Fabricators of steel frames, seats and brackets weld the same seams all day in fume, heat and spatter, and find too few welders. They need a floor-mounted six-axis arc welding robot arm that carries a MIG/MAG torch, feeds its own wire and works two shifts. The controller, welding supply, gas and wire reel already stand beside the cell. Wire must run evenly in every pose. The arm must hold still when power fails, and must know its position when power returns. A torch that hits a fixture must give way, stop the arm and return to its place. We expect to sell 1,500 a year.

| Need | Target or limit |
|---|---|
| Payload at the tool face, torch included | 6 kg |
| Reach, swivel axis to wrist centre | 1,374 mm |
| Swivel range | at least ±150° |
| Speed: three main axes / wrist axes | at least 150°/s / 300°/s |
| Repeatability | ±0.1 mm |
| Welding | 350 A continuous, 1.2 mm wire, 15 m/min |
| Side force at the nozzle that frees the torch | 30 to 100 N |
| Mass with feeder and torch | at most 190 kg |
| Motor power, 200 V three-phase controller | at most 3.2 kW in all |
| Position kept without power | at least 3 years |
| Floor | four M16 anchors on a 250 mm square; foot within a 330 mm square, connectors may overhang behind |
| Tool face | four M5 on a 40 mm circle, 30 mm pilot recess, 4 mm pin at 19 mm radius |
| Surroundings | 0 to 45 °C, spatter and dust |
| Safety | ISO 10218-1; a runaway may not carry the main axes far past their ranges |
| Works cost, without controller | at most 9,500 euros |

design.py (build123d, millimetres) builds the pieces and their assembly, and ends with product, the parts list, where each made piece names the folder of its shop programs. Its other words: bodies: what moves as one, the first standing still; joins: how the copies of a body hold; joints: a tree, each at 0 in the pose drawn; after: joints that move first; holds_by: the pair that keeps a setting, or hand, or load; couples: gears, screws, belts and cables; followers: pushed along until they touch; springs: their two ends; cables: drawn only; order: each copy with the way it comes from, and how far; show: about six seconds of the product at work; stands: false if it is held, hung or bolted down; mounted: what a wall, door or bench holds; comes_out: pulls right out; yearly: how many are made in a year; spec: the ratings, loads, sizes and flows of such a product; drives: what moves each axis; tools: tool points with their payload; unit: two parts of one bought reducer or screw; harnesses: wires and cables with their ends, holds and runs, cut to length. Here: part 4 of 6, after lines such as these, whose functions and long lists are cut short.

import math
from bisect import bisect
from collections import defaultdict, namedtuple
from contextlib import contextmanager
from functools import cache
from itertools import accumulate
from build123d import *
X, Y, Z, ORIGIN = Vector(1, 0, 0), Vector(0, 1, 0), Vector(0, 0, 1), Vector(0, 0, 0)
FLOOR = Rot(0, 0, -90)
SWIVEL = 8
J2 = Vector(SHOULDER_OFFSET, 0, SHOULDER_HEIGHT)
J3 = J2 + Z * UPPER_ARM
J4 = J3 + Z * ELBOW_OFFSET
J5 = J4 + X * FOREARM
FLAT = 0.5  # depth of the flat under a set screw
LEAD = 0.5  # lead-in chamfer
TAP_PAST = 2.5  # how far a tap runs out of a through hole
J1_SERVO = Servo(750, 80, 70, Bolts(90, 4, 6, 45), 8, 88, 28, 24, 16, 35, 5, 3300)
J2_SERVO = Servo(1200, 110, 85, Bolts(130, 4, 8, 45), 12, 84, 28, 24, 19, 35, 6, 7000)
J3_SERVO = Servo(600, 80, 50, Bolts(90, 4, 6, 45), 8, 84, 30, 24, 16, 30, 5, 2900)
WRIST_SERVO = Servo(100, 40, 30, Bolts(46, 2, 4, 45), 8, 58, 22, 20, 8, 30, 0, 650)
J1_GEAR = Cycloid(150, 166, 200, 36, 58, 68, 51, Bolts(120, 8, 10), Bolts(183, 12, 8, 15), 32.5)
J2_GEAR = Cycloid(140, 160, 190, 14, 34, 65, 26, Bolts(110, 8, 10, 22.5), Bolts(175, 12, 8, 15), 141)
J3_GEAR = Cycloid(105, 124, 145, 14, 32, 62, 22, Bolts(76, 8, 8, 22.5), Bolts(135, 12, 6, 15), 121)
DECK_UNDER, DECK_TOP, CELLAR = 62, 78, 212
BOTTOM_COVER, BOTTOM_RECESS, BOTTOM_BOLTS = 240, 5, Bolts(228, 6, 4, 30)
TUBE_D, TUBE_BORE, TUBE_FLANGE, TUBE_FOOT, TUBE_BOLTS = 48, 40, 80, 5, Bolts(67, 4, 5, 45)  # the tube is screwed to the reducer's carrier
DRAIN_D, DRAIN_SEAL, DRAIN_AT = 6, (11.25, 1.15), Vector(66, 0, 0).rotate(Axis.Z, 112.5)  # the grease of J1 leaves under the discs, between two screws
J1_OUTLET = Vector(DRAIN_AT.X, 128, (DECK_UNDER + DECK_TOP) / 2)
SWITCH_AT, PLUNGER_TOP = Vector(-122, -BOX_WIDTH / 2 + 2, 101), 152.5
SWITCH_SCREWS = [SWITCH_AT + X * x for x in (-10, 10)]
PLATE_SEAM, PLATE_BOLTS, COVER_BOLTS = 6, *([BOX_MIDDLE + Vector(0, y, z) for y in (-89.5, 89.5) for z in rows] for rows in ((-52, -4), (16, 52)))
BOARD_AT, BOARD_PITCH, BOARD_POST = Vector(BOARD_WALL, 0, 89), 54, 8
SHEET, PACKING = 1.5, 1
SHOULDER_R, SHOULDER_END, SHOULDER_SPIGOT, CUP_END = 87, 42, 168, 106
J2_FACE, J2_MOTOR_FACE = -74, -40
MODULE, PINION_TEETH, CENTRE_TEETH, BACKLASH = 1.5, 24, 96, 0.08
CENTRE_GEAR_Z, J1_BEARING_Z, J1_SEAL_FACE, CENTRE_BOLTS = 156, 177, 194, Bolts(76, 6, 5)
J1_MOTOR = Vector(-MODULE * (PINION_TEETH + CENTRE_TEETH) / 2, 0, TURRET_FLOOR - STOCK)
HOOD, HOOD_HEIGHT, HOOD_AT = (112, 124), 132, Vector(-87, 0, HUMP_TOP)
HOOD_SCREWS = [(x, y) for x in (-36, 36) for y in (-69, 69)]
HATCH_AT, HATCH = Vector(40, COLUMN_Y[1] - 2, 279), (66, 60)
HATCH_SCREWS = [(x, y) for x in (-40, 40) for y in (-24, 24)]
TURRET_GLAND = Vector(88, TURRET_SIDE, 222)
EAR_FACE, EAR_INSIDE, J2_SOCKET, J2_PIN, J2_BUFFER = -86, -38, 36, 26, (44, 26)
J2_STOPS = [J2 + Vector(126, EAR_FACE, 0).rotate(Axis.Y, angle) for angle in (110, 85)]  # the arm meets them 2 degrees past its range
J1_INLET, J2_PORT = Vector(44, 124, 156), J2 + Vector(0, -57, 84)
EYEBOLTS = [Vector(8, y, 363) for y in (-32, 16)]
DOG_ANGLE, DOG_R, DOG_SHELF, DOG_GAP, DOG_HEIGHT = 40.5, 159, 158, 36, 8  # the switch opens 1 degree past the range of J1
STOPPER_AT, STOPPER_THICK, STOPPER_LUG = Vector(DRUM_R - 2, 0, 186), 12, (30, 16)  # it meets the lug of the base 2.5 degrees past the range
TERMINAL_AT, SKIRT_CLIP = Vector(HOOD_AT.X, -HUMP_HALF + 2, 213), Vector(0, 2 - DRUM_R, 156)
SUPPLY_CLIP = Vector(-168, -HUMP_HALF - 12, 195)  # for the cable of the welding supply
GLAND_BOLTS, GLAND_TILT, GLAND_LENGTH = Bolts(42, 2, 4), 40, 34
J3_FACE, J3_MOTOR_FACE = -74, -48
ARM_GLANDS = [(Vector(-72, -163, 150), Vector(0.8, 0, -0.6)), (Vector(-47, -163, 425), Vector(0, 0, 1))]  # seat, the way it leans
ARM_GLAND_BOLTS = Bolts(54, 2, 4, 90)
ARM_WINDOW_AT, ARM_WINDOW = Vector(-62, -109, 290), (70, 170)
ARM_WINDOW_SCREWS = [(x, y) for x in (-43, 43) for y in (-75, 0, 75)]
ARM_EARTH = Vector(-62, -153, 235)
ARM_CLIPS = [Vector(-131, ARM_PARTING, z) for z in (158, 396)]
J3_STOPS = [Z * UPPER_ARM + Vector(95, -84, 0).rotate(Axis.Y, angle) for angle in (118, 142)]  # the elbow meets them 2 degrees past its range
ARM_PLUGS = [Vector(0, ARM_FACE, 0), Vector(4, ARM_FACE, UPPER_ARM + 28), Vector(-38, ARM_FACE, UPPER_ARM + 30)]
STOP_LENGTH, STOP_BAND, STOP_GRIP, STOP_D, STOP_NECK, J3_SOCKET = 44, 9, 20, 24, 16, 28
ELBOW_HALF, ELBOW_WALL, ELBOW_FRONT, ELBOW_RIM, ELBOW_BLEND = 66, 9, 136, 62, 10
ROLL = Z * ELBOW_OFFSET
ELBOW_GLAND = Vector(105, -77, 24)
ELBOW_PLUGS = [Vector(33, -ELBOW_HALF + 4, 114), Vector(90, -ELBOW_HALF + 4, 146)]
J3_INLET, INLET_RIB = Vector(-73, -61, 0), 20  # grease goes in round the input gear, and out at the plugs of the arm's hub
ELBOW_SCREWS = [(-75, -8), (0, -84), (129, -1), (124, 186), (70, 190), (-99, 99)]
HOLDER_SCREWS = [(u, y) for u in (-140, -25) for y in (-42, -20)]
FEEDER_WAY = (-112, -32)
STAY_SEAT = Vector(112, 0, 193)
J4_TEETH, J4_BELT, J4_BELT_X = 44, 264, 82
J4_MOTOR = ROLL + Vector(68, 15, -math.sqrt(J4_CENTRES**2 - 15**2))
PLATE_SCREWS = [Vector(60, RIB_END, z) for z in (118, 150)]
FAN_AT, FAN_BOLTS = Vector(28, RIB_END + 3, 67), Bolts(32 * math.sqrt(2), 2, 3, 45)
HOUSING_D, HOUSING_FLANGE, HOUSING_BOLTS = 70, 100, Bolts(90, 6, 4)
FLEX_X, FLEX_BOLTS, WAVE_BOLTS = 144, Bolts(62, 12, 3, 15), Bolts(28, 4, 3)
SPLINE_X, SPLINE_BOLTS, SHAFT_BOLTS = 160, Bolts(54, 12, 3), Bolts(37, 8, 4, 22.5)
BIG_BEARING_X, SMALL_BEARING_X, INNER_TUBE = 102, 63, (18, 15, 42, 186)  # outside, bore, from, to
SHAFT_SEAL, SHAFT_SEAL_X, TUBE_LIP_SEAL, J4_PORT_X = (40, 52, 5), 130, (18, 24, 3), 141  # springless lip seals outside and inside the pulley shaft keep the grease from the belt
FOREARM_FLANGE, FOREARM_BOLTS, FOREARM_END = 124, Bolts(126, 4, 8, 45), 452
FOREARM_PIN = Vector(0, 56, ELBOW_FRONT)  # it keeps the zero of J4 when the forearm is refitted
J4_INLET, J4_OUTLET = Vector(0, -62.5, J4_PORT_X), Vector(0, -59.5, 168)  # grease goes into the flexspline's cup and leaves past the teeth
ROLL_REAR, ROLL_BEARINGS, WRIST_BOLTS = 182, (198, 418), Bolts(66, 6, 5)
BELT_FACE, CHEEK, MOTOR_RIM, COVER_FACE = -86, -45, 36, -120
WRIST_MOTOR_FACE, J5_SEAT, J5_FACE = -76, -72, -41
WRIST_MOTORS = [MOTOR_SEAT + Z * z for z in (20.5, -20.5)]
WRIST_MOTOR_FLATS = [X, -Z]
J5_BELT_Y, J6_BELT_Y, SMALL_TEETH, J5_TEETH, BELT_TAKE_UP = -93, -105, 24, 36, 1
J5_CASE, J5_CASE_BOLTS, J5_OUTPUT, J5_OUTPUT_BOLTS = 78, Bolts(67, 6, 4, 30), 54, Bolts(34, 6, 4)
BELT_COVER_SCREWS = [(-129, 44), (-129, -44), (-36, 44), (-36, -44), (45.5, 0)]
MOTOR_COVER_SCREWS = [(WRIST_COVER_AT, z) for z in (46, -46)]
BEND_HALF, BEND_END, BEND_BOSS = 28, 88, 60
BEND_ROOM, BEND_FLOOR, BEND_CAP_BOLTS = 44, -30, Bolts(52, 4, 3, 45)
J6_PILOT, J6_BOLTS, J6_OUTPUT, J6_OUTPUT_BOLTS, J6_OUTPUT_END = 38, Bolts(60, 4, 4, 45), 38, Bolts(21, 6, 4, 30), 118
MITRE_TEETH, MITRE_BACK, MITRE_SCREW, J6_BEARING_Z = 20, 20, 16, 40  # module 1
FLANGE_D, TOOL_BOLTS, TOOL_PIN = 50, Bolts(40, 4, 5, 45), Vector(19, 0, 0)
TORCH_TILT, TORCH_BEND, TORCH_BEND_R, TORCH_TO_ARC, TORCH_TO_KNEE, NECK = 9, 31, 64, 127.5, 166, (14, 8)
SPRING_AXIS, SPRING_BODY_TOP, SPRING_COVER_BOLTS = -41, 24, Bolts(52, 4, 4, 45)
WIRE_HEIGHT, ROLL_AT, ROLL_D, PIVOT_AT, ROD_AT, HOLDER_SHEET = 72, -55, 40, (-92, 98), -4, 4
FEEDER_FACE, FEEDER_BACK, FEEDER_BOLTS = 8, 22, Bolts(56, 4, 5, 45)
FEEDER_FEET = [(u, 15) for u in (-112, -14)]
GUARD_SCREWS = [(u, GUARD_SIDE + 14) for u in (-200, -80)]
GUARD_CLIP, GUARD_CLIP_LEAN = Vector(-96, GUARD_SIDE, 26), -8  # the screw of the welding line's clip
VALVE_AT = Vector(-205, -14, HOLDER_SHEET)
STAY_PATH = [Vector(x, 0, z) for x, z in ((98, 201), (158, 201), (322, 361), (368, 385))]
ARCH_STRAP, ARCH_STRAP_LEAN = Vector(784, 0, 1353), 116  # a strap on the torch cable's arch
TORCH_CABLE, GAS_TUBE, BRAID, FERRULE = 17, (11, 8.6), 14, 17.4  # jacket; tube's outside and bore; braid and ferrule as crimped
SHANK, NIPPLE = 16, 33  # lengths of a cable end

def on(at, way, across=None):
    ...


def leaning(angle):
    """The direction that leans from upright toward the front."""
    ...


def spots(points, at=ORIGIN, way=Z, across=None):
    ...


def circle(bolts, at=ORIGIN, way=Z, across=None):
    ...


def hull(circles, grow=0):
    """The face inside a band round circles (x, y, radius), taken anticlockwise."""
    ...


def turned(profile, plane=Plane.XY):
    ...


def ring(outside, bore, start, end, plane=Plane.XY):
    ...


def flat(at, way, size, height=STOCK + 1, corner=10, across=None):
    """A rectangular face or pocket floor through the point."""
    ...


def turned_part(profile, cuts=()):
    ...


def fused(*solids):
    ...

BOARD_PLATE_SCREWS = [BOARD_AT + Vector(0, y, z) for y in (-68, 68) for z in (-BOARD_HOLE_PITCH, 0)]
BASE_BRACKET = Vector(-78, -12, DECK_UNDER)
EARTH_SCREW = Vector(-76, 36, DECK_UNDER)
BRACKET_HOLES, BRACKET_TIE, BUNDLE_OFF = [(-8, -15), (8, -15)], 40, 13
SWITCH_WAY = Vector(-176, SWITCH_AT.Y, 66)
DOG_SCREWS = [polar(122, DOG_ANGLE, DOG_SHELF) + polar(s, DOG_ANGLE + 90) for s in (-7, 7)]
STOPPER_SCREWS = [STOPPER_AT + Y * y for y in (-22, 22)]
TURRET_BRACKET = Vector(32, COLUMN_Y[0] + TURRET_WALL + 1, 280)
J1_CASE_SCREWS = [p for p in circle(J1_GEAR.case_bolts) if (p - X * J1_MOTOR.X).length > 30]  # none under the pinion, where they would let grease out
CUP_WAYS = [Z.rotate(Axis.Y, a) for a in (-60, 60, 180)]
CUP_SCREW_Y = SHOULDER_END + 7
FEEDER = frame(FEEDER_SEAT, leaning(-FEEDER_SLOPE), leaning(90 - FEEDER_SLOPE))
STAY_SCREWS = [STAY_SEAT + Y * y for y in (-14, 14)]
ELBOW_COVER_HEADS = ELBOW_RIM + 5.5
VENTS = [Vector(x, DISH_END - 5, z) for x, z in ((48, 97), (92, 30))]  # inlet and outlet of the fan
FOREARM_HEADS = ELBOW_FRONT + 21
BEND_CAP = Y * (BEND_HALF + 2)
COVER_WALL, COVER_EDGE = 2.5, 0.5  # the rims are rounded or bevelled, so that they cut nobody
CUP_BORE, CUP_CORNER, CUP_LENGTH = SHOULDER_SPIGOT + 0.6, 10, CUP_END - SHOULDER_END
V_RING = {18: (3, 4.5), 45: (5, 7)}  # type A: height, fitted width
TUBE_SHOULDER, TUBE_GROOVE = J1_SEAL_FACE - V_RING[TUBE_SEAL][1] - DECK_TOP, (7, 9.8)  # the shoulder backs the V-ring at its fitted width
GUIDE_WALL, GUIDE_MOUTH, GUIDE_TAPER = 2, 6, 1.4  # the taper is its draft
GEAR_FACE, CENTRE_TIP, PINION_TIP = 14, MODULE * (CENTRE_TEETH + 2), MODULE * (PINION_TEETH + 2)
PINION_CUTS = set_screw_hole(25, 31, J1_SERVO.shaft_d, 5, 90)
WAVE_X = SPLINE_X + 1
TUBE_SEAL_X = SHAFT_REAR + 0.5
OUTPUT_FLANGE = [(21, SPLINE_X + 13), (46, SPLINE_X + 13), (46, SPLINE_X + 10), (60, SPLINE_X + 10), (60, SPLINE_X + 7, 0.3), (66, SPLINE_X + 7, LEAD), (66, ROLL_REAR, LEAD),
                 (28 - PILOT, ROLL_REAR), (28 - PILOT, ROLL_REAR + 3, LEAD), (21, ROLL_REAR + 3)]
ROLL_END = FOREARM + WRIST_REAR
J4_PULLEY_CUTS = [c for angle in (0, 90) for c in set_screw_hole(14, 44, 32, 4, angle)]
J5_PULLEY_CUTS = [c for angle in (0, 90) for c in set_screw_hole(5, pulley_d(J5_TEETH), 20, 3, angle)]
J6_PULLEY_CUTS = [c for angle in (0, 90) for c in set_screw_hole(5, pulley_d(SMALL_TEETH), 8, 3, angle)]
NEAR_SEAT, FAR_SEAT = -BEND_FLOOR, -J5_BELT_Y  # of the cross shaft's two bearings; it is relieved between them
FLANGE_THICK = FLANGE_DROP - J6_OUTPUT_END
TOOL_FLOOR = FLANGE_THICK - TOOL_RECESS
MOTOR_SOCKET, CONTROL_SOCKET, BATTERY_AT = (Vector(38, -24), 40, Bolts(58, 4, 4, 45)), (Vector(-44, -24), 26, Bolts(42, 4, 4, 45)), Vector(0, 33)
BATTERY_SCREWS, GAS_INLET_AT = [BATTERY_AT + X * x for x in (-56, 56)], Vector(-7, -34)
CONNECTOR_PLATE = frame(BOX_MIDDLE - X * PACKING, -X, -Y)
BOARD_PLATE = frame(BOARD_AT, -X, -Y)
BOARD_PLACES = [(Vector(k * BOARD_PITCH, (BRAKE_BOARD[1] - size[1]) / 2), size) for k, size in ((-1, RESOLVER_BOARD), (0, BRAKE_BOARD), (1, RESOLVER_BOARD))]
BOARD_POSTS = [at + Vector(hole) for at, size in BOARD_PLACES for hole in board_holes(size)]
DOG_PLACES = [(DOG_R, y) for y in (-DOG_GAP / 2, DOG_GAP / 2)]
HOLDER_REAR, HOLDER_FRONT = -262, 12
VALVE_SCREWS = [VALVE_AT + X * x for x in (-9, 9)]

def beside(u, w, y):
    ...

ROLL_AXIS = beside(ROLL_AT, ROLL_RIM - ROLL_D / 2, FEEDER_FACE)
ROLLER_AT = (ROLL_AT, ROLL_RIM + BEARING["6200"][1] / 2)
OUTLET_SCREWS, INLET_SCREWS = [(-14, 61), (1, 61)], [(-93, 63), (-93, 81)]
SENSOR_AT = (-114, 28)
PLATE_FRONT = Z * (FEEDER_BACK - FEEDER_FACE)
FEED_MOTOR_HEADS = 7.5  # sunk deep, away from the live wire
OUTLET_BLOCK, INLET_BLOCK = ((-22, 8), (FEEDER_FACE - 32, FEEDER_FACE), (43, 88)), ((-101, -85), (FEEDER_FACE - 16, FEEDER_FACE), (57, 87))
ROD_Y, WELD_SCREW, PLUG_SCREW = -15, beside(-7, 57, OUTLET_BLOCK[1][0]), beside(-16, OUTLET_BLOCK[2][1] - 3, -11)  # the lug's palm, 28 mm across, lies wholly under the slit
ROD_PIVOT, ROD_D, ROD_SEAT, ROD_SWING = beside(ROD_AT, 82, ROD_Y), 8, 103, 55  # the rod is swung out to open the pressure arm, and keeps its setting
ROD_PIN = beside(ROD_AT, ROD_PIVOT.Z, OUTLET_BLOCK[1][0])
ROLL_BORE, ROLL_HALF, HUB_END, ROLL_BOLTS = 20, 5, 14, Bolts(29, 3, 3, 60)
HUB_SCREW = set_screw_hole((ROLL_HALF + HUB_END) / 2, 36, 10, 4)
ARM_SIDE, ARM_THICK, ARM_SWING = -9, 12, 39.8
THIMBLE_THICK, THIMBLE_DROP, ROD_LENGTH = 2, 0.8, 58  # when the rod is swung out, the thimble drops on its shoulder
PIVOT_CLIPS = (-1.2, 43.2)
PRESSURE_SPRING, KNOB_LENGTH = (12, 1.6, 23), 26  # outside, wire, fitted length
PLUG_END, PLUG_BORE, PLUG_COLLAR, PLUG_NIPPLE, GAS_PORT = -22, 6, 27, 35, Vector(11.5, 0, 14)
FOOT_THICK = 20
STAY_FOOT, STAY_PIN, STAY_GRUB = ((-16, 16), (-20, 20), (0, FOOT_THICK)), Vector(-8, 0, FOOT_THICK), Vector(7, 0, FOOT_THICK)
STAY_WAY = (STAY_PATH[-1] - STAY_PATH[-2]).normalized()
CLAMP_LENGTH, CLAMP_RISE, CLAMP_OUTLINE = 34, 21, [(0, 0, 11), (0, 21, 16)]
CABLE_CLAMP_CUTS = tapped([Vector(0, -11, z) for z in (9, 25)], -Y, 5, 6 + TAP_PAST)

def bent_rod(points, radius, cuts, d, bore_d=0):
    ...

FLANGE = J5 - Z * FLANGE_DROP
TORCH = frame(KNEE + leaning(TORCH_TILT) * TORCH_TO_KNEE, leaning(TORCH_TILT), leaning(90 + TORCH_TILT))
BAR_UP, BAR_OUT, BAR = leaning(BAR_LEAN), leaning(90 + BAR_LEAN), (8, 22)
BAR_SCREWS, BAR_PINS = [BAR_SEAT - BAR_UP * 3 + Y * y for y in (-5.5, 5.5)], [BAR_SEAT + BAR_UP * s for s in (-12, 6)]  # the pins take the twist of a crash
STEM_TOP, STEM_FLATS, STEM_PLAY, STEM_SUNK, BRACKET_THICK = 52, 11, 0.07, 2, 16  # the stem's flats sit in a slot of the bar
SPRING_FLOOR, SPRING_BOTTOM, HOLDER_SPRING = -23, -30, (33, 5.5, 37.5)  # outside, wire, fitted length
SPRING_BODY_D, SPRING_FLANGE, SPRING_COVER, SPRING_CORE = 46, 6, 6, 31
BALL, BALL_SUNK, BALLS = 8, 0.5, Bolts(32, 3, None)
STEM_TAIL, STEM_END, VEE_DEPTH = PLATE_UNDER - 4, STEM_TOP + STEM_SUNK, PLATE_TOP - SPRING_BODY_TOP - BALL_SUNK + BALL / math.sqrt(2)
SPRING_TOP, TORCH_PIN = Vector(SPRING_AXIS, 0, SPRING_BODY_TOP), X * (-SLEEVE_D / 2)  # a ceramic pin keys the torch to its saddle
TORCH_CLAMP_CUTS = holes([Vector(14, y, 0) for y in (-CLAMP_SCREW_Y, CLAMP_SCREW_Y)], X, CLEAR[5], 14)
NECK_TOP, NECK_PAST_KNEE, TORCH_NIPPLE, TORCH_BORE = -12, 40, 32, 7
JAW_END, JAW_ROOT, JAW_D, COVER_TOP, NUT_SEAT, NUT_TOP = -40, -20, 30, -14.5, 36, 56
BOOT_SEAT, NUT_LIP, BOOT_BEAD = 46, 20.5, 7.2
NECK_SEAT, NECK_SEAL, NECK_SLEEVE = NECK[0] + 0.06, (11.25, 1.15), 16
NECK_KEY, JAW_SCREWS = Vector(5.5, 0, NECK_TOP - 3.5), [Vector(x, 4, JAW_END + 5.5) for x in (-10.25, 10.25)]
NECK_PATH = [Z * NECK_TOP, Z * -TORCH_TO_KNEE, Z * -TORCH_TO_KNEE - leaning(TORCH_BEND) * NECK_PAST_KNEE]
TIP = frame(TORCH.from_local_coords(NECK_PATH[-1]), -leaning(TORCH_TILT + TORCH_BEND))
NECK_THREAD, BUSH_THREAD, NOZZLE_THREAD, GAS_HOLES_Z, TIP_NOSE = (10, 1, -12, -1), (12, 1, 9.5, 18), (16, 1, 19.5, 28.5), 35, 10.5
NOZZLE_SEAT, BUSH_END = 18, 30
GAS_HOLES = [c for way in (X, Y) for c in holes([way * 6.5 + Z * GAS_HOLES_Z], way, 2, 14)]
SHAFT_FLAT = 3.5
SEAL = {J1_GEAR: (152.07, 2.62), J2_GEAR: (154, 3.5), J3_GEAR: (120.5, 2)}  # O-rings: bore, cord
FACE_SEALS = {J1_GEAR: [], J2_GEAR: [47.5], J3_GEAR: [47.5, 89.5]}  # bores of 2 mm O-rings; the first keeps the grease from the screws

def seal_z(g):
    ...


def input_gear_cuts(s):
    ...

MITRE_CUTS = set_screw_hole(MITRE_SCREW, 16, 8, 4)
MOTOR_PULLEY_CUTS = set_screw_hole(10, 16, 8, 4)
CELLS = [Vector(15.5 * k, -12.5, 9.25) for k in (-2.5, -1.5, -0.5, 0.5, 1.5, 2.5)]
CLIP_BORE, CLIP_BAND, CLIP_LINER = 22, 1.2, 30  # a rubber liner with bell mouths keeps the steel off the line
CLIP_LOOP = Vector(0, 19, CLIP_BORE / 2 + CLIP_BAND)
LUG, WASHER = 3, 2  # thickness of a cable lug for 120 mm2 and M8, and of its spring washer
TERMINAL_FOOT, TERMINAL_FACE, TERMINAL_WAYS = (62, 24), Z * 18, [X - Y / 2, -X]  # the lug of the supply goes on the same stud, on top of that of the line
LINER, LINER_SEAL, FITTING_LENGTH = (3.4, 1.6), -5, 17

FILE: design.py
@cache
def make_cable_braid():
    return fused(ring(BRAID, GAS_TUBE[0], 0, NIPPLE))


@cache
def make_cable_gas_tube():
    return fused(ring(*GAS_TUBE, SHANK, NIPPLE))


@cache
def make_ferrule():
    return turned_part([(BRAID, 0, LEAD), (FERRULE, 0, LEAD), (FERRULE, NIPPLE, LEAD), (BRAID, NIPPLE, LEAD)])


def make_gas_fitting():
    return turned_part([(2.5, -5), (5, -5, LEAD), (5, 0), (10, 0), (10, FITTING_LENGTH, LEAD), (6, FITTING_LENGTH), (6, 4), (2.5, 4)])


@cache
def make_nut(m, flats, height):  # ISO 4032, ISO 4035
    with BuildPart() as part:
        with BuildSketch():
            RegularPolygon(flats / 2, 6, major_radius=False)
            Circle(m / 2, mode=Mode.SUBTRACT)
        extrude(amount=height)
    return part.part


def make_sensor_socket():
    return turned_part([(0, -20), (6, -20), (6, -14), (8, -14, LEAD), (8, 0), (12, 0), (12, 4), (9, 4), (9, 22, 1), (0, 22)])


def make_crash_switch():
    with BuildPart() as part:
        add(turned([(0, -5), (8, -5), (8, 33), (3, 33), (3, STEM_TAIL - SPRING_BOTTOM, LEAD), (0, STEM_TAIL - SPRING_BOTTOM)]))
        with BuildSketch():
            RegularPolygon(6.5, 6, major_radius=False)
        extrude(amount=-6)
    return part.part


def make_contact_tip():  # M6, for 1.2 mm wire
    return turned_part([(1.3, 40), (6, 40, LEAD), (6, 48), (8, 48), (8, 66), (4, 74), (1.3, 74)])


def make_neck_sleeve():
    return bent_rod([Z * (JAW_END - 1), *NECK_PATH[1:]], TORCH_BEND_R, (), NECK_SLEEVE, NECK[0] - 0.2)


def make_nozzle_bush():  # its skirt covers the live tip body; a spanner on its flats tightens it, and holds it while the nozzle is unscrewed
    skirt, inner, outer, top = NECK_SLEEVE + 0.2, BUSH_THREAD[0], NOZZLE_THREAD[0], NOZZLE_THREAD[3]
    return turned_part([(skirt, -3), (20, -3, LEAD), (20, NOZZLE_SEAT), (outer, NOZZLE_SEAT), (outer, top), (14.6, top + 0.7), (14.6, BUSH_END), (TIP_NOSE + 0.2, BUSH_END),
                        (TIP_NOSE + 0.2, BUSH_THREAD[3] + 1), (inner, BUSH_THREAD[3] + 1), (inner, 10), (inner + 0.4, 10), (inner + 0.4, 8), (skirt, 8)],
                       [c for way in (X, -X) for c in flat(way * 8.5 + Z * 12.5, way, (24, 8), 2, 2)])


TIES, SWITCH_LEAD = {70: 28.6, 170: 22.6, 192: 20.4}, 3  # height on the torch, and the boot's diameter there


def make_cable_tie(d):  # it holds the crash switch's lead against the boot
    band = [(0, 0, d / 2), (0, -(d + SWITCH_LEAD) / 2, SWITCH_LEAD / 2 + 0.1)]
    with BuildPart() as part:
        with BuildSketch():
            add(hull(band, 1))
            with Locations((d / 2 + 2.5, 0)):
                Rectangle(4.5, 5)
            with Locations((d / 2 + 8, 0)):
                Rectangle(8, 1)
            add(hull(band), mode=Mode.SUBTRACT)
        extrude(amount=1.8, both=True)
    return part.part


def make_cable_strap():  # it holds that lead against the torch cable
    band = [(0, 0, TORCH_CABLE / 2), (0, -(TORCH_CABLE + SWITCH_LEAD) / 2, SWITCH_LEAD / 2 + 0.1)]
    with BuildPart() as part:
        with BuildSketch():
            add(hull(band, 1))
            with Locations((TORCH_CABLE / 2 + 2.5, 0)):
                RectangleRounded(6, 12, 2)  # its end is folded back
            add(hull(band), mode=Mode.SUBTRACT)
        extrude(amount=8, both=True)
    return part.part


def make_gas_orifice():
    return turned_part([(TIP_NOSE + 0.2, 30), (14.7, 30), (14.7, 31.9), (12.6, 31.9), (12.6, 47), (TIP_NOSE + 0.2, 47)], GAS_HOLES)


# ---------------------------------------------------------------- where each copy goes, in the order of assembly

PLACES, BODIES, ORDER, JOINS = defaultdict(list), defaultdict(list), [], []
benches = [ORDER]


def copy_of(piece, body, place):
    PLACES[piece].append(FLOOR * place)
    BODIES[body].append(f"{piece}-{len(PLACES[piece])}")
    return BODIES[body][-1]


def step(names, way, travel):
    benches[-1].append({"put": names, "in_place": way} if isinstance(way, str) else {"put": names, "from": way, "travel": travel})
    return names


def point(place, local):
    return (FLOOR * place * Pos(local)).position


def heading(place, way):
    return way if isinstance(way, str) else point(place, way) - point(place, ORIGIN)


def put(piece, body, places, way=Z, travel=60, **joins):
    """Fits copies of a piece; way is the side from which they come, in the piece's own frame."""
    places = places if isinstance(places, list) else [places]
    names = step([copy_of(piece, body, place) for place in places], heading(places[0], way), travel)
    JOINS.extend([name, other, kind] for name in names for kind, other in joins.items())
    return names


def unit(parts, place, way=Z, travel=60):
    """Fits the parts of one bought unit, each to the body that carries it."""
    return step([copy_of(piece, body, place) for piece, body in parts], heading(place, way), travel)


@contextmanager
def aside(name, way, travel, place=Location()):
    benches.append([])
    yield
    steps = benches.pop()
    benches[-1].append({"group": name, "steps": steps})
    step(["@" + name], heading(place, way), travel)


def screws(kind, m, length, body, points, way, place=Location()):
    return put(f"{kind} screw M{m}x{length}", body, [place * on(p, way) for p in points], Z, length + 1)


def set_screws(cuts, length, body, place, past=0):
    for c in cuts:
        screws("Set", c.d, length, body, [c.at + c.way * (length + TAP_PAST - c.depth - past)], c.way, place)


def bearing(kind, inner, outer, place, way=Z, travel=40, shaft=None, housing=None):
    rings = unit([(f"Bearing {kind} inner ring", inner), (f"Bearing {kind} outer ring", outer)], place, way, travel)
    JOINS.extend([name, other, "press"] for name, other in zip(rings, (shaft, housing)) if other)


def servo(name, link, rotor, place, way=-Z, travel=120):
    return unit([(f"{name} motor {part}", rotor if part == "rotor" else link) for part in ("stator", "rotor", "brake", "resolver")], place, way, travel)


def face_seals(gear, body, place):
    for seal in FACE_SEALS[gear]:
        put(f"O-ring {seal}x2", body, place * Pos(Z * 0.5), -Z, 10)


def stops(pin, rubber, body, points, way, sunk_by, band):
    """Pins in their sockets, each with its rubber; the screws only keep them there."""
    feet = [p - way * sunk_by for p in points]
    for foot, name in zip(feet, put(pin, body, [on(foot, way) for foot in feet], Z, sunk_by + 5)):
        put(rubber, body, on(foot + way * band, way), Z, 30, press=name)
    put("Cap screw M6x30", body, [on(foot + way * STOP_GRIP, way) for foot in feet], Z, 75)


def clip(body, place):
    """A P-clip with its liner and screw."""
    name = put("Cable clip", body, place, Z, 20)[0]
    put("Clip liner", body, place * on(CLIP_LOOP, X), "opened", press=name)
    screws("Button", 5, 10, body, [Z * 2 * CLIP_BAND], Z, place)


def cable_end(fitting, body, place):
    """The stripped end of the torch cable on its nipple; one ferrule squeezes the braid onto the shank and the tube onto the barbs."""
    braid, tube = unit([("Cable braid", body), ("Cable gas tube", body)], place, Z, NIPPLE + 5)
    JOINS.extend([[braid, fitting, "crimp"], [tube, fitting, "press"]])
    put("Ferrule", body, place, Z, NIPPLE + 5, crimp=braid)


def slipped_on(piece, place, **joins):
    """A soft piece that is pushed along the torch neck."""
    name = copy_of(piece, "flange", place)
    benches[-1].append({"put": [name], "along": "Torch neck-1"})
    JOINS.extend([name, other, kind] for kind, other in joins.items())


BASE, HERE = Rot(0, 0, -SWIVEL), Location()
J1_REDUCER, J2_REDUCER, J3_REDUCER = Pos(Z * DECK_TOP), on(J2 + Y * J2_FACE, -Y), on(J3 + Y * J3_FACE, -Y)
ROLL_FRAME, BEND_FRAME, TWIST_FRAME, FEED = on(J4, X), on(J5, -Y), on(J5, -Z), Pos(J3) * FEEDER.location
MOTORS = {"J1": on(J1_MOTOR, -Z), "J2": on(J2 + Y * J2_MOTOR_FACE, -Y, -Z), "J3": on(J3 + Y * J3_MOTOR_FACE, -Y), "J4": on(J3 + J4_MOTOR, X),
          "J5": on(J5 + WRIST_MOTORS[0], -Y, WRIST_MOTOR_FLATS[0]), "J6": on(J5 + WRIST_MOTORS[1], -Y, WRIST_MOTOR_FLATS[1])}
GLANDS, ARM_ELBOWS = [on(TURRET_GLAND, -Y), on(J3 + ELBOW_GLAND, -Y, Z)], [on(J2 + at, -Y, lean) for at, lean in ARM_GLANDS]
CLIPS = [on(SKIRT_CLIP, -Y), *(on(J2 + p, -X, -Z) for p in ARM_CLIPS), FEED * on(GUARD_CLIP, -Y, leaning(GUARD_CLIP_LEAN))]
SWITCH = BASE * on(SWITCH_AT, -Y)

# Screws go in with thread locker; motor flanges, reducer faces and plugs get liquid sealant. Neither is listed
# Base and J1
put("Base", "base", BASE)
with aside("turret", Z, 120):
    put("Turret", "turret", HERE)
    with aside("J1 reducer", -Z, 90):  # it is built up on the bench with its tube, so the V-ring is fitted in plain sight
        half_tooth = Rot(0, 0, 180 / CENTRE_TEETH)
        step([copy_of("J1 reducer case", "turret", J1_REDUCER), copy_of("J1 reducer carrier", "base", BASE * J1_REDUCER),
              copy_of("J1 reducer input", "J1 input", half_tooth * J1_REDUCER)], Z, 60)
        put("O-ring 152.07x2.62", "turret", J1_REDUCER * Pos(Z * seal_z(J1_GEAR)), Z, 10)
        put("Centre gear", "J1 input", half_tooth * Pos(Z * CENTRE_GEAR_Z), Z, 20)
        screws("Cap", 5, 16, "J1 input", circle(CENTRE_BOLTS, Z * (CENTRE_GEAR_Z + GEAR_FACE - 6)), Z, half_tooth)
        bearing("6811", "J1 input", "turret", Pos(Z * J1_BEARING_Z), Z, shaft="Centre gear-1", housing="Turret-1")
        carrier = BASE * J1_REDUCER
        with aside("J1 tube", -Z, 140):
            put("J1 inner tube", "base", carrier)
            put("O-ring 47.5x2", "base", carrier * Pos(Z * sum(TUBE_GROOVE) / 2), "opened")
        put("Harness guide", "base", carrier * Pos(Z * (-TUBE_FOOT - GUIDE_WALL)), -Z, 145)
        screws("Cap", 5, 16, "base", circle(TUBE_BOLTS, Z * (-TUBE_FOOT - GUIDE_WALL)), -Z, carrier)
        put("V-ring 45", "base", carrier * Pos(Z * TUBE_SHOULDER), Z, 25, press="J1 inner tube-1")
    screws("Cap", 8, 35, "turret", spots(J1_CASE_SCREWS, Z * J1_GEAR.flange_from), -Z, J1_REDUCER)
    put("O-ring 8x1.5", "base", carrier * Pos(DRAIN_AT + Z * DRAIN_SEAL[1] / 2), -Z, 10)
screws("Cap", 10, 30, "base", circle(J1_GEAR.carrier_bolts, Z * DECK_UNDER), -Z, BASE)
put("Harness bracket", "base", BASE * on(BASE_BRACKET, -Z, -X), Z, 70)
screws("Button", 4, 8, "base", spots(BRACKET_HOLES, BASE_BRACKET - Z * 2, -Z, -X), -Z, BASE)
put("Harness bracket", "turret", on(TURRET_BRACKET, Y, Z), Z, 110)
screws("Button", 4, 8, "turret", spots(BRACKET_HOLES, TURRET_BRACKET + Y * 2, Y, Z), Y)
with aside("J1 motor", Z, 90):
    servo("J1", "turret", "J1 rotor", MOTORS["J1"])
    pinion = Pos(J1_MOTOR.X, 0, CENTRE_GEAR_Z - 1)
    put("J1 pinion", "J1 rotor", pinion, -Z, 35)
    set_screws(PINION_CUTS, 6, "J1 rotor", pinion)
screws("Cap", 6, 16, "turret", circle(J1_SERVO.bolts, J1_MOTOR + Z * J1_SERVO.flange), Z)
put("J1 stopper", "turret", on(STOPPER_AT, X), Z, 20)
screws("Cap", 10, 30, "turret", [p + X * STOPPER_THICK for p in STOPPER_SCREWS], X)
shelf = Rot(0, 0, DOG_ANGLE) * Pos(Z * DOG_SHELF)
with aside("dogs", Z, 40):
    put("Dog base", "turret", shelf)
    put("Dog", "turret", [shelf * on(Vector(p), -Z) for p in DOG_PLACES], Z, 10)
    screws("Button", 4, 10, "turret", spots(DOG_PLACES, Z * 4), Z, shelf)
screws("Cap", 5, 12, "turret", [p + Z * 4 for p in DOG_SCREWS], Z)
put("Limit switch", "base", SWITCH, Z, 30)
screws("Cap", 4, 25, "base", [p - Y * 18 for p in SWITCH_SCREWS], -Y, BASE)
GLAND = BASE * on(SWITCH_WAY, -Y)
put("Cable gland", "base", GLAND, Z, 12)
put("Eyebolt", "turret", [Pos(p) for p in EYEBOLTS], Z, 22)
stops("J2 stop pin", "J2 buffer", "turret", J2_STOPS, -Y, J2_SOCKET, J2_SOCKET + 1)
screws("Set", 10, 10, "turret", [J1_INLET], Y)
screws("Set", 10, 10, "base", [J1_OUTLET], Y, BASE)
screws("Set", 10, 10, "turret", [J2_PORT], Z)
put("Conduit gland", "turret", GLANDS[0], Z, 30)

screws("Button", 4, 12, "turret", circle(GLAND_BOLTS, TURRET_GLAND - Y * 4, -Y), -Y)
TERMINAL = on(TERMINAL_AT, -Y)
put("Welding terminal", "turret", TERMINAL, Z, 30)
screws("Cap", 5, 12, "turret", [Vector(x, 0, 5) for x in (-24, 24)], Z, TERMINAL)
clip("turret", CLIPS[0])

# Upper arm, J2 and J3
with aside("upper arm", -Y, 90):
    put("Upper arm", "upper arm", Pos(J2))
    for axis, gear, place, link in (("J2", J2_GEAR, J2_REDUCER, "turret"), ("J3", J3_GEAR, J3_REDUCER, "elbow")):
        with aside(f"{axis} reducer", Y, 70):
            unit([(f"{axis} reducer case", "upper arm"), (f"{axis} reducer carrier", link)], place)
            put("O-ring {}x{}".format(*SEAL[gear]), "upper arm", place * Pos(Z * seal_z(gear)), "opened", press=f"{axis} reducer case-1")
            face_seals(gear, link, place)
        screws("Cap", gear.case_bolts.m, 35 if gear is J2_GEAR else 30, "upper arm", circle(gear.case_bolts, Z * gear.flange_from), -Z, place)
    screws("Set", 10, 10, "upper arm", ARM_PLUGS, -Y, Pos(J2))
    stops("Stop collar", "Rubber stop", "upper arm", [J2 + p for p in J3_STOPS], Y, J3_SOCKET, STOP_LENGTH - STOP_BAND)
    for place in ARM_ELBOWS:
        put("Conduit elbow", "upper arm", place, Z, 20)
        screws("Button", 4, 12, "upper arm", circle(ARM_GLAND_BOLTS, Z * 4), Z, place)
    screws("Button", 4, 8, "upper arm", [J2 + ARM_EARTH + Y], Y)
    for place in CLIPS[1:3]:
        clip("upper arm", place)
screws("Cap", 10, 40, "turret", circle(J2_GEAR.carrier_bolts, J2 + Y * (J2_MOTOR_FACE - 12), Y), Y)
with aside("J2 motor", Y, 210):
    servo("J2", "turret", "J2 rotor", MOTORS["J2"])
    put("J2 input gear", "J2 rotor", MOTORS["J2"], Z, 40)
    set_screws(input_gear_cuts(J2_SERVO), 6, "J2 rotor", MOTORS["J2"])
screws("Cap", 8, 25, "turret", circle(J2_SERVO.bolts, J2 + Y * (J2_MOTOR_FACE + J2_SERVO.flange), Y), Y)
put("Elbow body", "elbow", Pos(J3), Y, 40)
screws("Cap", 8, 30, "elbow", circle(J3_GEAR.carrier_bolts, J3 + Y * (J3_MOTOR_FACE - 10), Y), Y)
with aside("J3 motor", Y, 210):
    servo("J3", "elbow", "J3 rotor", MOTORS["J3"])
    put("J3 input gear", "J3 rotor", MOTORS["J3"], Z, 40)
    set_screws(input_gear_cuts(J3_SERVO), 6, "J3 rotor", MOTORS["J3"])
screws("Cap", 6, 20, "elbow", circle(J3_SERVO.bolts, J3 + Y * (J3_MOTOR_FACE + J3_SERVO.flange), Y), Y)
put("Conduit gland", "elbow", GLANDS[1], Z, 30)
screws("Button", 4, 12, "elbow", circle(GLAND_BOLTS, J3 + ELBOW_GLAND - Y * 4, -Y, Z), -Y)
screws("Set", 10, 10, "elbow", ELBOW_PLUGS, -Y, Pos(J3))
screws("Set", 10, 10, "elbow", [J3_INLET], -X, Pos(J3))

# J4
put("J4 inner tube", "elbow", ROLL_FRAME, Z, 100, press="Elbow body-1")
with aside("J4 unit", X, 140):
    put("J4 reducer housing", "elbow", ROLL_FRAME)
    put("Shaft seal 40", "elbow", ROLL_FRAME * Pos(Z * SHAFT_SEAL_X), Z, 20, press="J4 reducer housing-1")
    put("J4 flexspline", "elbow", ROLL_FRAME, Z, 10)
    screws("Cap", 3, 10, "elbow", circle(FLEX_BOLTS, Z * (FLEX_X + 4)), Z, ROLL_FRAME)
    with aside("wave generator", X, 120):
        put("Pulley shaft", "J4 input", ROLL_FRAME)
        put("Shaft seal 18", "J4 input", ROLL_FRAME * Pos(Z * TUBE_SEAL_X), -Z, 10, press="Pulley shaft-1")
        put("J4 wave generator", "J4 input", ROLL_FRAME, Z, 10)
        screws("Cap", 3, 10, "J4 input", circle(WAVE_BOLTS, Z * (WAVE_X + 4)), Z, ROLL_FRAME)
    bearing("6907", "J4 input", "elbow", ROLL_FRAME * Pos(Z * BIG_BEARING_X), -Z, 60, "Pulley shaft-1", "J4 reducer housing-1")
    put("J4 collar", "J4 input", ROLL_FRAME * Pos(Z * (BIG_BEARING_X - 7)), -Z, 50)
    pulley = ROLL_FRAME * Pos(Z * (J4_BELT_X - 5))
    put("J4 pulley", "J4 input", pulley, -Z, 40)
    set_screws(J4_PULLEY_CUTS, 5, "J4 input", pulley, FLAT)
    bearing("6906", "J4 input", "elbow", ROLL_FRAME * Pos(Z * SMALL_BEARING_X), -Z, 20, "Pulley shaft-1")
    put("Snap ring 30", "J4 input", ROLL_FRAME * Pos(Z * (SMALL_BEARING_X - 1.55)), "opened")
screws("Cap", 4, 20, "elbow", circle(HOUSING_BOLTS, Z * (FLEX_X + 4)), Z, ROLL_FRAME)
with aside("J4 motor", Y, 90):
    put("J4 motor plate", "elbow", Pos(J3))
    servo("Wrist", "elbow", "J4 rotor", MOTORS["J4"], -Z, 40)
    screws("Button", 4, 10, "elbow", circle(WRIST_SERVO.bolts, Z * 3), Z, MOTORS["J4"])
    pulley = MOTORS["J4"] * Pos(Z * (J4_BELT_X - J4_MOTOR.X))
    put("J4 motor pulley", "J4 rotor", pulley, Z, 30)
    set_screws(MOTOR_PULLEY_CUTS, 4, "J4 rotor", pulley, 4 - SHAFT_FLAT)
    FAN = on(J3 + FAN_AT, Y)
    put("Fan", "elbow", FAN, Z, 20)
    screws("Cap", 3, 14, "elbow", circle(FAN_BOLTS, Z * 10), Z, FAN)
screws("Cap", 5, 12, "elbow", [J3 + p + Y * 3 for p in PLATE_SCREWS], Y)
# The belts are closed and are slipped on, not wound; that of J4 is hung round the inner tube before the J4 unit goes in
put("J4 belt", "elbow", on(J4 + X * J4_BELT_X, X, J4_MOTOR - ROLL - X * J4_MOTOR.X), "wound")
put("Dowel", "elbow", ROLL_FRAME * Pos(FOREARM_PIN - Z * 6), Z, 10, press="Elbow body-1")
put("V-ring 18", "elbow", ROLL_FRAME * Pos(Z * (OUTPUT_FLANGE[0][1] - V_RING[18][1])), Z, 20, press="J4 inner tube-1")

# Forearm and wrist
with aside("forearm", X, 70):
    put("Forearm housing", "elbow", ROLL_FRAME)
    screws("Set", 6, 6, "elbow", [J4_INLET + Y, J4_OUTLET + Y * 2], -Y, ROLL_FRAME)
    with aside("wrist", X, 290):
        put("Wrist housing", "wrist", Pos(J5))
        put("Roll shaft", "wrist", ROLL_FRAME, -Z, 20)
        screws("Cap", 5, 20, "wrist", circle(WRIST_BOLTS, Z * (ROLL_END - 10)), -Z, ROLL_FRAME)
        bearing("6010", "wrist", "elbow", ROLL_FRAME * Pos(Z * ROLL_BEARINGS[1]), -Z, 260, "Roll shaft-1", "Forearm housing-1")
        WRIST_STATORS = {}
        for axis in ("J5", "J6"):
            WRIST_STATORS[axis] = servo("Wrist", "wrist", f"{axis} rotor", MOTORS[axis])
            screws("Button", 4, 12, "wrist", circle(WRIST_SERVO.bolts, Z * 5), Z, MOTORS[axis])
        with aside("J5 reducer", Y, 60):  # its bearing is pressed in on the bench, where an anvil reaches the input's inner end through the output's bore
            unit([("J5 reducer case", "wrist"), ("J5 reducer output", "bend"), ("J5 reducer input", "J5 input")], BEND_FRAME)
            bearing("688", "J6 cross shaft", "J5 input", BEND_FRAME * Pos(Z * FAR_SEAT), Z, 20, "Cross shaft-1", "J5 reducer input-1")
        screws("Cap", 4, 16, "wrist", circle(J5_CASE_BOLTS, Z * (-BELT_FACE - 5)), Z, BEND_FRAME)
        put("Bend body", "bend", Pos(J5), Y, 20)
        screws("Cap", 4, 20, "bend", circle(J5_OUTPUT_BOLTS, Z * -BEND_FLOOR), -Z, BEND_FRAME)
        crossed = BEND_FRAME * Rot(0, 0, 180 / MITRE_TEETH)
        with aside("cross shaft", Y, 150):  # as it goes in, a sleeve from the belt side backs the inner ring of the bearing in the reducer
            put("Cross shaft", "J6 cross shaft", crossed)
            bearing("688", "J6 cross shaft", "bend", BEND_FRAME * Pos(Z * NEAR_SEAT), Z, 85, "Cross shaft-1", "Bend body-1")
            put("Mitre gear", "J6 cross shaft", crossed, -Z, 15)
            set_screws(MITRE_CUTS, 4, "J6 cross shaft", crossed, FLAT)
        with aside("J6 shaft", -Z, 90):
            put("J6 shaft", "J6 input", TWIST_FRAME)
            put("Mitre gear", "J6 input", TWIST_FRAME, -Z, 15)
            set_screws(MITRE_CUTS, 4, "J6 input", TWIST_FRAME, FLAT)
            bearing("6000", "J6 input", "bend", TWIST_FRAME * Pos(Z * (J6_BEARING_Z - 8)), Z, 70, "J6 shaft-1", "Bend body-1")
            put("E-clip", "J6 input", TWIST_FRAME * Pos(Z * (J6_BEARING_Z + 0.05)), "opened")
        put("J6 spacer", "bend", TWIST_FRAME, Z, 62)
        twist = TWIST_FRAME * Pos(Z * BEND_END)
        unit([("J6 reducer case", "bend"), ("J6 reducer output", "flange"), ("J6 reducer input", "J6 input")], twist, Z, 20)
        screws("Cap", 4, 16, "bend", circle(J6_BOLTS, Z * 7), Z, twist)
        flange = TWIST_FRAME * Pos(Z * J6_OUTPUT_END)
        put("Tool flange", "flange", flange, Z, 10)
        screws("Cap", 4, 16, "flange", circle(J6_OUTPUT_BOLTS, Z * (TOOL_FLOOR - 5)), Z, flange)
        put("Dowel", "flange", flange * Pos(TOOL_PIN + Z * (FLANGE_THICK - 7)), Z, 10, press="Tool flange-1")
        put("Bend cap", "bend", on(J5 + BEND_CAP, Y), Z, 10)
        screws("Button", 3, 8, "bend", circle(BEND_CAP_BOLTS, J5 + BEND_CAP + Y * SHEET, Y), Y)
        for axis, cuts, body, shaft, y, flip in (("J5", J5_PULLEY_CUTS, "J5 input", BEND_FRAME, J5_BELT_Y, Z), ("J6", J6_PULLEY_CUTS, "J6 cross shaft", crossed, J6_BELT_Y, -Z)):
            pulley = shaft * Pos(Z * (-y - 5))
            put(f"{axis} pulley", body, pulley, Z, 25)
            set_screws(cuts, 5, body, pulley, FLAT)
            pulley = MOTORS[axis] * on(Z * (WRIST_MOTOR_FACE - y), flip)
            put("Wrist motor pulley", f"{axis} rotor", pulley, flip, 25)
            set_screws(MOTOR_PULLEY_CUTS, 4, f"{axis} rotor", pulley, 4 - SHAFT_FLAT)
        for axis, at, y in zip(("J5", "J6"), WRIST_MOTORS, (J5_BELT_Y, J6_BELT_Y)):
            put(f"{axis} belt", "wrist", on(J5 + Y * y, -Y, Vector(at.X, 0, at.Z)), "wound")
        put("Belt cover", "wrist", on(J5 + Y * BELT_FACE, -Y), Z, 40)
        screws("Button", 3, 8, "wrist", spots(BELT_COVER_SCREWS, J5 + Y * (BELT_FACE - COVER_WALL), -Y), -Y)
    bearing("6010", "wrist", "elbow", ROLL_FRAME * Pos(Z * ROLL_BEARINGS[0]), -Z, 80, "Roll shaft-1", "Forearm housing-1")
    put("Lock washer", "wrist", ROLL_FRAME * Pos(Z * (ROLL_BEARINGS[0] - 1.25)), -Z, 70)
    put("Locknut", "wrist", ROLL_FRAME * Pos(Z * (ROLL_BEARINGS[0] - 12.25)), -Z, 70)
    put("Output flange", "wrist", ROLL_FRAME, -Z, 60)
    screws("Cap", 4, 12, "wrist", circle(SHAFT_BOLTS, Z * (SPLINE_X + 17.5)), -Z, ROLL_FRAME)
    put("J4 circular spline", "wrist", ROLL_FRAME, -Z, 40)
    screws("Cap", 3, 16, "wrist", circle(SPLINE_BOLTS, Z * SPLINE_X), -Z, ROLL_FRAME)
for p in circle(FOREARM_BOLTS):  # each comes in from its side, behind the wrist
    ORDER.append({"put": [copy_of("Cap screw M8x35", "elbow", ROLL_FRAME * Pos(p + Z * FOREARM_HEADS))], "path": [heading(ROLL_FRAME, way) for way in (Z * 40, p)]})

# Stay and wire feeder
with aside("stay", Z, 20):
    foot = Pos(J3 + STAY_SEAT)
    put("Stay foot", "elbow", foot)
    put("Stay", "elbow", Pos(J3 + STAY_PATH[0]), X, 35)
    put("Stay pin", "elbow", foot * on(STAY_PIN, -Z), -Z, 22, press="Stay foot-1")
    screws("Set", 5, 6, "elbow", [STAY_GRUB - Z], Z, foot)
screws("Cap", 5, 30, "elbow", [J3 + p + Z * FOOT_THICK for p in STAY_SCREWS], Z)
VALVE, FEED_MOTOR, PLUG_AXIS = FEED * Pos(VALVE_AT), FEED * on(ROLL_AXIS + Y * (FEEDER_BACK - FEEDER_FACE), -Y), FEED * on(Z * WIRE_HEIGHT, X)
with aside("feeder", FEEDER.z_dir, 30):
    put("Feeder holder", "elbow", FEED)
    put("Feeder plate", "elbow", FEED * on(Y * FEEDER_BACK, -Y), Y, 10)
    screws("Button", 6, 16, "elbow", spots(FEEDER_FEET), -Z, FEED)
    put("Gas valve", "elbow", VALVE, Z, 10)
    screws("Button", 4, 10, "elbow", [p - Z * HOLDER_SHEET for p in VALVE_SCREWS], -Z, FEED)
    union = FEED * on(Vector(HOLDER_REAR, 0, WIRE_HEIGHT), -X)
    put("Wire union", "elbow", union, Z, 15)
    put("Union nut", "elbow", union * Pos(Z * (-HOLDER_SHEET - 6)), -Z, 10)
screws("Cap", 6, 16, "elbow", spots(HOLDER_SCREWS, Z * HOLDER_SHEET), Z, FEED)
put("Inlet block", "elbow", FEED, -Y, 20)
screws("Cap", 5, 25, "elbow", [beside(u, w, INLET_BLOCK[1][0]) for u, w in INLET_SCREWS], -Y, FEED)
SENSOR_SOCKET = FEED * on(beside(*SENSOR_AT, FEEDER_FACE), -Y)
put("Sensor socket", "elbow", SENSOR_SOCKET, Z, 25)
PIVOT = FEED * on(beside(*PIVOT_AT, FEEDER_BACK), -Y)
put("Pivot pin", "elbow", PIVOT, Z, 20, press="Feeder plate-1")
put("E-clip", "elbow", PIVOT * Pos(Z * (PIVOT_CLIPS[0] + 0.05)), "opened")
unit([("Feed motor", "elbow"), ("Feed motor shaft", "feed roll")], FEED_MOTOR, -Z, 40)
screws("Cap", 5, 14, "elbow", circle(FEEDER_BOLTS, PLATE_FRONT - Z * FEED_MOTOR_HEADS), Z, FEED_MOTOR)
put("Inlet guide", "elbow", PLUG_AXIS, -Z, 40, press="Inlet block-1")
roll = FEED * on(ROLL_AXIS - Y * FEEDER_FACE, -Y)
with aside("drive roll", -Y, 35):
    put("Roll hub", "feed roll", roll)
    put("Drive roll", "feed roll", roll, -Z, 20)
    screws("Cap", 3, 14, "feed roll", circle(ROLL_BOLTS, Z * HUB_END), Z, roll)
set_screws(HUB_SCREW, 12, "feed roll", roll, FLAT)
put("Outlet block", "elbow", FEED, -Y, 40)
screws("Cap", 5, 20, "elbow", [beside(u, w, FEEDER_BACK) for u, w in OUTLET_SCREWS], Y, FEED)
with aside("torch plug", FEEDER.x_dir, 60):
    put("Torch plug", "elbow", PLUG_AXIS)
    cable_end("Torch plug-1", "elbow", PLUG_AXIS * Pos(Z * PLUG_NIPPLE))
    with aside("liner", -FEEDER.x_dir, 95):
        put("Wire liner", "elbow", PLUG_AXIS)  # its coil runs on through the torch cable to the contact tip
        put("O-ring 3.5x1.5", "elbow", PLUG_AXIS * Pos(Z * LINER_SEAL), "opened")
    put("Gas fitting", "elbow", PLUG_AXIS * on(GAS_PORT, X), Z, 10)
screws("Cap", 5, 25, "elbow", [PLUG_SCREW], Z, FEED)
JOINS.append(["Torch plug-1", "Outlet block-1", "clamp"])
ROLLER = FEED * on(beside(*ROLLER_AT, 0), -Y)
with aside("pressure arm", -Y, 45):
    put("Roller pin", "pressure arm", ROLLER, press="Pressure arm-1")
    bearing("6200", "pressure arm", "pressure roller", ROLLER * Pos(Z * -4.5), Z, 30, "Roller pin-1")
    put("E-clip", "pressure arm", ROLLER * Pos(Z * 4.55), "opened")
    put("Pressure arm", "pressure arm", FEED * on(Y * ARM_SIDE, -Y), Z, 15)
put("E-clip", "elbow", PIVOT * Pos(Z * (PIVOT_CLIPS[1] + 0.05)), "opened")
ROD, THIMBLE_SEAT = FEED * Pos(ROD_PIVOT), FEED * Pos(beside(ROD_AT, ROD_SEAT, ROD_Y))
put("Tension rod", "tension rod", ROD, Z, 30)
put("Rod pin", "elbow", FEED * on(ROD_PIN, Y), -Z, 20, press="Outlet block-1")
SPRING_SEAT = THIMBLE_SEAT * Pos(Z * THIMBLE_THICK)
put("Thimble", "thimble", THIMBLE_SEAT, Z, 40)
put("Pressure spring", "thimble", SPRING_SEAT, Z, 40)
put("Pressure knob", "knob", SPRING_SEAT * Pos(Z * PRESSURE_SPRING[2]), Z, 15)
put("Red sleeve", "elbow", PLUG_AXIS * Pos(Z * 20), Z, 55, press="Torch plug-1")
put("Feeder boot", "elbow", PLUG_AXIS * Pos(Z * PLUG_COLLAR), Z, 80, press="Torch plug-1")
CABLE_CLAMP = on(J3 + STAY_PATH[-1] - STAY_WAY * CLAMP_LENGTH, STAY_WAY)
put("Cable clamp", "elbow", CABLE_CLAMP, Z, 40)
set_screws(CABLE_CLAMP_CUTS, 6, "elbow", CABLE_CLAMP)
put("Clamp liner", "elbow", CABLE_CLAMP * Pos(Y * CLAMP_RISE), Z, 40, press="Cable clamp-1")

# Torch holder and torch
put("Holder bracket", "flange", Pos(FLANGE), -Z, 10)
put("Cap screw M5x16", "flange", [on(p, -Z) for p in circle(TOOL_BOLTS, FLANGE - Z * 8)], Z, 45)
put("Dowel", "flange", [on(FLANGE + p - BAR_OUT * 6, BAR_OUT) for p in BAR_PINS], Z, 10, press="Holder bracket-1")
put("Holder bar", "flange", Pos(FLANGE), BAR_OUT, 20)
screws("Cap", 5, 16, "flange", [FLANGE + p + BAR_OUT * BAR[0] for p in BAR_SCREWS], BAR_OUT)
STEM_AXIS = TORCH.location * Pos(X * SPRING_AXIS)
with aside("safety holder", -TORCH.z_dir, 40):
    put("Spring body", "flange", TORCH.location)
    put("Crash switch", "flange", STEM_AXIS * Pos(Z * SPRING_BOTTOM), -Z, 25)
    put("Holder spring", "flange", STEM_AXIS * Pos(Z * SPRING_FLOOR), Z, 45)
    put("Stem", "flange", STEM_AXIS, Z, 35)
    cover = STEM_AXIS * Pos(Z * SPRING_BODY_TOP)
    with aside("spring cover", Z, 35, cover):  # a press holds it down while the screws go in
        put("Spring cover", "flange", cover)
        put("Ball", "flange", [cover * Pos(p) for p in circle(BALLS, Z * BALL_SUNK)], -Z, 10, press="Spring cover-1")
    screws("Button", 4, 12, "flange", circle(SPRING_COVER_BOLTS, Z * SPRING_COVER), Z, cover)
    put("Holder boot", "flange", cover * Pos(Z * SPRING_COVER), Z, 25, press="Stem-1")
    put("Ceramic pin", "flange", TORCH.location * on(TORCH_PIN - X * 5, X), Z, 10, press="Spring body-1")
screws("Cap", 6, 20, "flange", [Z * (STEM_TOP + BAR[0])], Z, STEM_AXIS)
with aside("torch", TORCH.x_dir, 40):
    put("Torch body", "flange", TORCH.location)
    put("Neck key", "flange", TORCH.location * on(NECK_KEY + X * 0.1, X), Z, 10, press="Torch body-1")
    cable_end("Torch body-1", "flange", TORCH.location * Pos(Z * TORCH_NIPPLE))  # insulator, nut and boot are on the cable by then
    put("Torch insulator", "flange", TORCH.location, Z, 90, press="Torch body-1")
    put("Torch nut", "flange", TORCH.location, Z, 35)
    put("O-ring 8x1.5", "flange", TORCH.location * Pos(Z * (NECK_TOP + NECK_SEAL[1] / 2)), -Z, 50)
    put("Torch neck", "flange", TORCH.location, -Z, 45, clamp="Torch body-1")
    screws("Cap", 4, 12, "flange", JAW_SCREWS, Y, TORCH.location)
    slipped_on("Neck sleeve", TORCH.location, press="Torch neck-1")
    slipped_on("Neck cover", TORCH.location * on(Z * COVER_TOP, -Z), press="Torch body-1")
    put("Tip body", "flange", TIP.location, Z, 15)
    put("Nozzle bush", "flange", TIP.location, Z, 55)
    put("Gas orifice", "flange", TIP.location, Z, 20)
    put("Contact tip", "flange", TIP.location, Z, 10)
    put("Nozzle", "flange", TIP.location, Z, 65)
    put("Torch boot", "flange", TORCH.location * Pos(Z * BOOT_SEAT), Z, 25, press="Ferrule-2")
for z, d in TIES.items():
    put(f"Cable tie {d:.0f}", "flange", TORCH.location * Pos(Z * z), "tied", tie="Torch boot-1")
put("Cable strap", "elbow", on(ARCH_STRAP, -leaning(ARCH_STRAP_LEAN), leaning(ARCH_STRAP_LEAN - 90)), "tied")
put("Torch clamp", "flange", TORCH.location, X, 20)
screws("Cap", 5, 25, "flange", [c.at for c in TORCH_CLAMP_CUTS], X, TORCH.location)

# Boards; the harnesses go in, and the covers close
BOARD_FRAME, PLATE_FRAME = BASE * BOARD_PLATE.location, BASE * CONNECTOR_PLATE.location
BOARDS = [BOARD_FRAME * Pos(at + Z * BOARD_POST) for at, _ in BOARD_PLACES]
with aside("board plate", -X, 90, BASE):
    put("Board plate", "base", BOARD_FRAME)
    put("Standoff", "base", [BOARD_FRAME * Pos(p) for p in BOARD_POSTS], -Z, 10, press="Board plate-1")
screws("Button", 4, 8, "base", [p - X * 2 for p in BOARD_PLATE_SCREWS], -X, BASE)
put("Resolver board", "base", BOARDS[::2], Z, 80)
put("Brake board", "base", BOARDS[1], Z, 80)
WIRED = screws("Button", 3, 6, "base", spots(BOARD_POSTS, Z * (BOARD_POST + 1.6)), Z, BOARD_FRAME)[-1]
put("Cable bush", "elbow", ROLL_FRAME * Pos(Z * INNER_TUBE[2]), "opened", press="J4 inner tube-1")  # bushes and grommet are split, and close round the harness
put("Cable bush", "wrist", on(J4 + X * (ROLL_END - 9), -X), "opened", press="Roll shaft-1")
put("Grommet", "elbow", FEED * Pos(*FEEDER_WAY), Z, 10, press="Feeder holder-1")
screws("Button", 4, 8, "base", [EARTH_SCREW - Z], -Z, BASE)
SOCKETS, BATTERY = [PLATE_FRAME * Pos(at + Z * 2) for at, _, _ in (MOTOR_SOCKET, CONTROL_SOCKET)], PLATE_FRAME * on(BATTERY_AT, -Z)
GAS_INLET = PLATE_FRAME * Pos(GAS_INLET_AT + Z * 2)
put("Base packing", "base", PLATE_FRAME * Pos(Z * -PACKING), Z, 10)
with aside("connector plate", -X, 40, BASE):
    put("Connector plate", "base", PLATE_FRAME)
    for name, place, (_, _, bolts) in zip(("Motor socket", "Control socket"), SOCKETS, (MOTOR_SOCKET, CONTROL_SOCKET)):
        put(name, "base", place, Z, 20)
        screws("Button", 4, 6, "base", circle(bolts, Z * -2), -Z, place)
    put("Gas inlet", "base", GAS_INLET, Z, 20)
    put("Union nut", "base", GAS_INLET * Pos(Z * -8), -Z, 10)
screws("Button", 4, 10, "base", [p - X * (PACKING + 2) for p in PLATE_BOLTS], -X, BASE)
with aside("base cover", -X, 40, BASE):
    put("Base cover", "base", PLATE_FRAME)
    put("Battery case", "base", BATTERY, Z, 10)
    screws("Button", 4, 8, "base", [p + Z * 2 for p in BATTERY_SCREWS], Z, PLATE_FRAME)
    put("Cell", "base", [BATTERY * on(at, Y) for at in CELLS], -Y, 20, snap="Battery case-1")
screws("Button", 4, 10, "base", [p - X * (PACKING + 2) for p in COVER_BOLTS], -X, BASE)
put("Bottom cover", "base", BASE * on(Z * BOTTOM_RECESS, -Z), Z, 10)
screws("Button", 4, 8, "base", circle(BOTTOM_BOLTS, Z * (BOTTOM_RECESS - SHEET)), -Z, BASE)
put("J1 motor cover", "turret", Pos(HOOD_AT), Z, 120)
screws("Button", 4, 10, "turret", spots(HOOD_SCREWS, HOOD_AT + Z * COVER_WALL), Z)
put("Turret cover", "turret", on(HATCH_AT, Y), Z, 20)

screws("Button", 4, 8, "turret", spots(HATCH_SCREWS, HATCH_AT + Y * SHEET, Y), Y)
put("J2 motor cover", "turret", on(J2 + Y * SHOULDER_END, Y), Z, 70)
for way in CUP_WAYS:
    screws("Button", 4, 8, "turret", [J2 + Y * CUP_SCREW_Y + way * (CUP_BORE / 2 + SHEET)], way)
put("Arm cover", "upper arm", on(J2 + ARM_WINDOW_AT, Y), Z, 20)
screws("Button", 4, 8, "upper arm", spots(ARM_WINDOW_SCREWS, J2 + ARM_WINDOW_AT + Y * SHEET, Y), Y)
put("Elbow packing", "elbow", on(J3 + Y * (ELBOW_RIM + 1), -Y), -Z, 40)
with aside("elbow cover", Y, 40):
    put("Elbow cover", "elbow", Pos(J3))
    put("Vent filter", "elbow", [on(J3 + at + Y, -Y) for at in VENTS], Z, 20, glue="Elbow cover-1")
screws("Button", 4, 14, "elbow", [J3 + Vector(x, ELBOW_COVER_HEADS, z) for x, z in ELBOW_SCREWS], Y)
put("Wrist cover", "wrist", on(J5 + Y * MOTOR_RIM, Y), Z, 30)
screws("Button", 3, 8, "wrist", spots(MOTOR_COVER_SCREWS, J5 + Y * (MOTOR_RIM + COVER_WALL), Y), Y)
with aside("feeder guard", -Y, 110):
    put("Feeder guard", "elbow", FEED)
    clip("elbow", CLIPS[3])
    put("Clip nut", "elbow", FEED * on(GUARD_CLIP + Y * SHEET, Y), Z, 10)
screws("Button", 4, 6, "elbow", spots(GUARD_SCREWS, Z * (HOLDER_SHEET + SHEET)), Z, FEED)
clip("turret", on(SUPPLY_CLIP, -Y))
put("Spring washer", "elbow", FEED * on(WELD_SCREW - Y * LUG, -Y), Z, 20)
screws("Cap", 8, 16, "elbow", [WELD_SCREW - Y * (LUG + WASHER)], -Y, FEED)
put("Spring washer", "turret", TERMINAL * Pos(TERMINAL_FACE + Z * LUG), Z, 20)
put("Terminal nut", "turret", TERMINAL * Pos(TERMINAL_FACE + Z * (LUG + WASHER)), Z, 20)
put("Terminal cover", "turret", TERMINAL, Z, 50, press="Welding terminal-1")


# ---------------------------------------------------------------- wiring

# Rails; the controller, which is left out, supplies and fuses the first four:
#   200 V three-phase, one servo drive an axis: 4, 6.5, 3.4 and 3 x 1.1 A, three times that while speeding up; motor socket, main harness, motors.
#     The stop button opens the contactor of the drives and drops the brakes. Base, upper arm and each motor have an earth wire of their own.
#   24 V for the brakes, one output an axis, so that each is released by itself: motor socket, brake board (a fuse each, and a
#     26 V suppressor that lets the coils drop at once), main harness, brakes
#   24 V 3.5 A feed motor and 24 V 0.1 A fan through the motor socket, 24 V 0.2 A gas valve through the control socket: main harness
#   12 V 0.3 A and RS-485 for each resolver board: control socket, control harness. Each resolver has its own converter and
#     driver, and a cable of three twisted pairs whose screen is earthed at the board
#   3.6 V from the cells keeps the boards counting for about four years, at 0.1 mA each: battery harness
#   limit switch, crash switch and feed encoder: inputs of the controller, through the control socket
#   welding current, 350 A without end from the welding supply: clip, welding terminal, welding line, outlet block, torch cable, torch
#   shielding gas from the regulator: gas inlet, main harness, valve, gas hose, torch plug, torch cable, nozzle
# The wrist harness plugs into the main harness inside the elbow, so the forearm comes off with its wires.
# The conduits and their fittings are in two halves, which close round the laid harness.
MOTOR_AMPS, BRAKE_AMPS, MOTOR_WIRE = (4, 6.5, 3.4, 1.1, 1.1, 1.1), (0.4, 0.6, 0.4, 0.25, 0.25, 0.25), (20, 18, 20, 26, 26, 26)
WELD_AMPS = 350
BUS_NETS, ENCODER_NETS = ["+12V", "GND", "RS_A", "RS_B", "SCREEN"], ["ENC_5V", "ENC_0V", "ENC_A", "ENC_B", "SCREEN"]
COLOURS = ["red", "black", "white", "blue", "yellow", "green"]


def resolver_nets(channel):
    """Three twisted pairs and the drain wire of their screen."""
    return [f"EXC{channel}", "GND", f"SIN{channel}", f"SINLO{channel}", f"COSLO{channel}", f"COS{channel}", "SCREEN"]
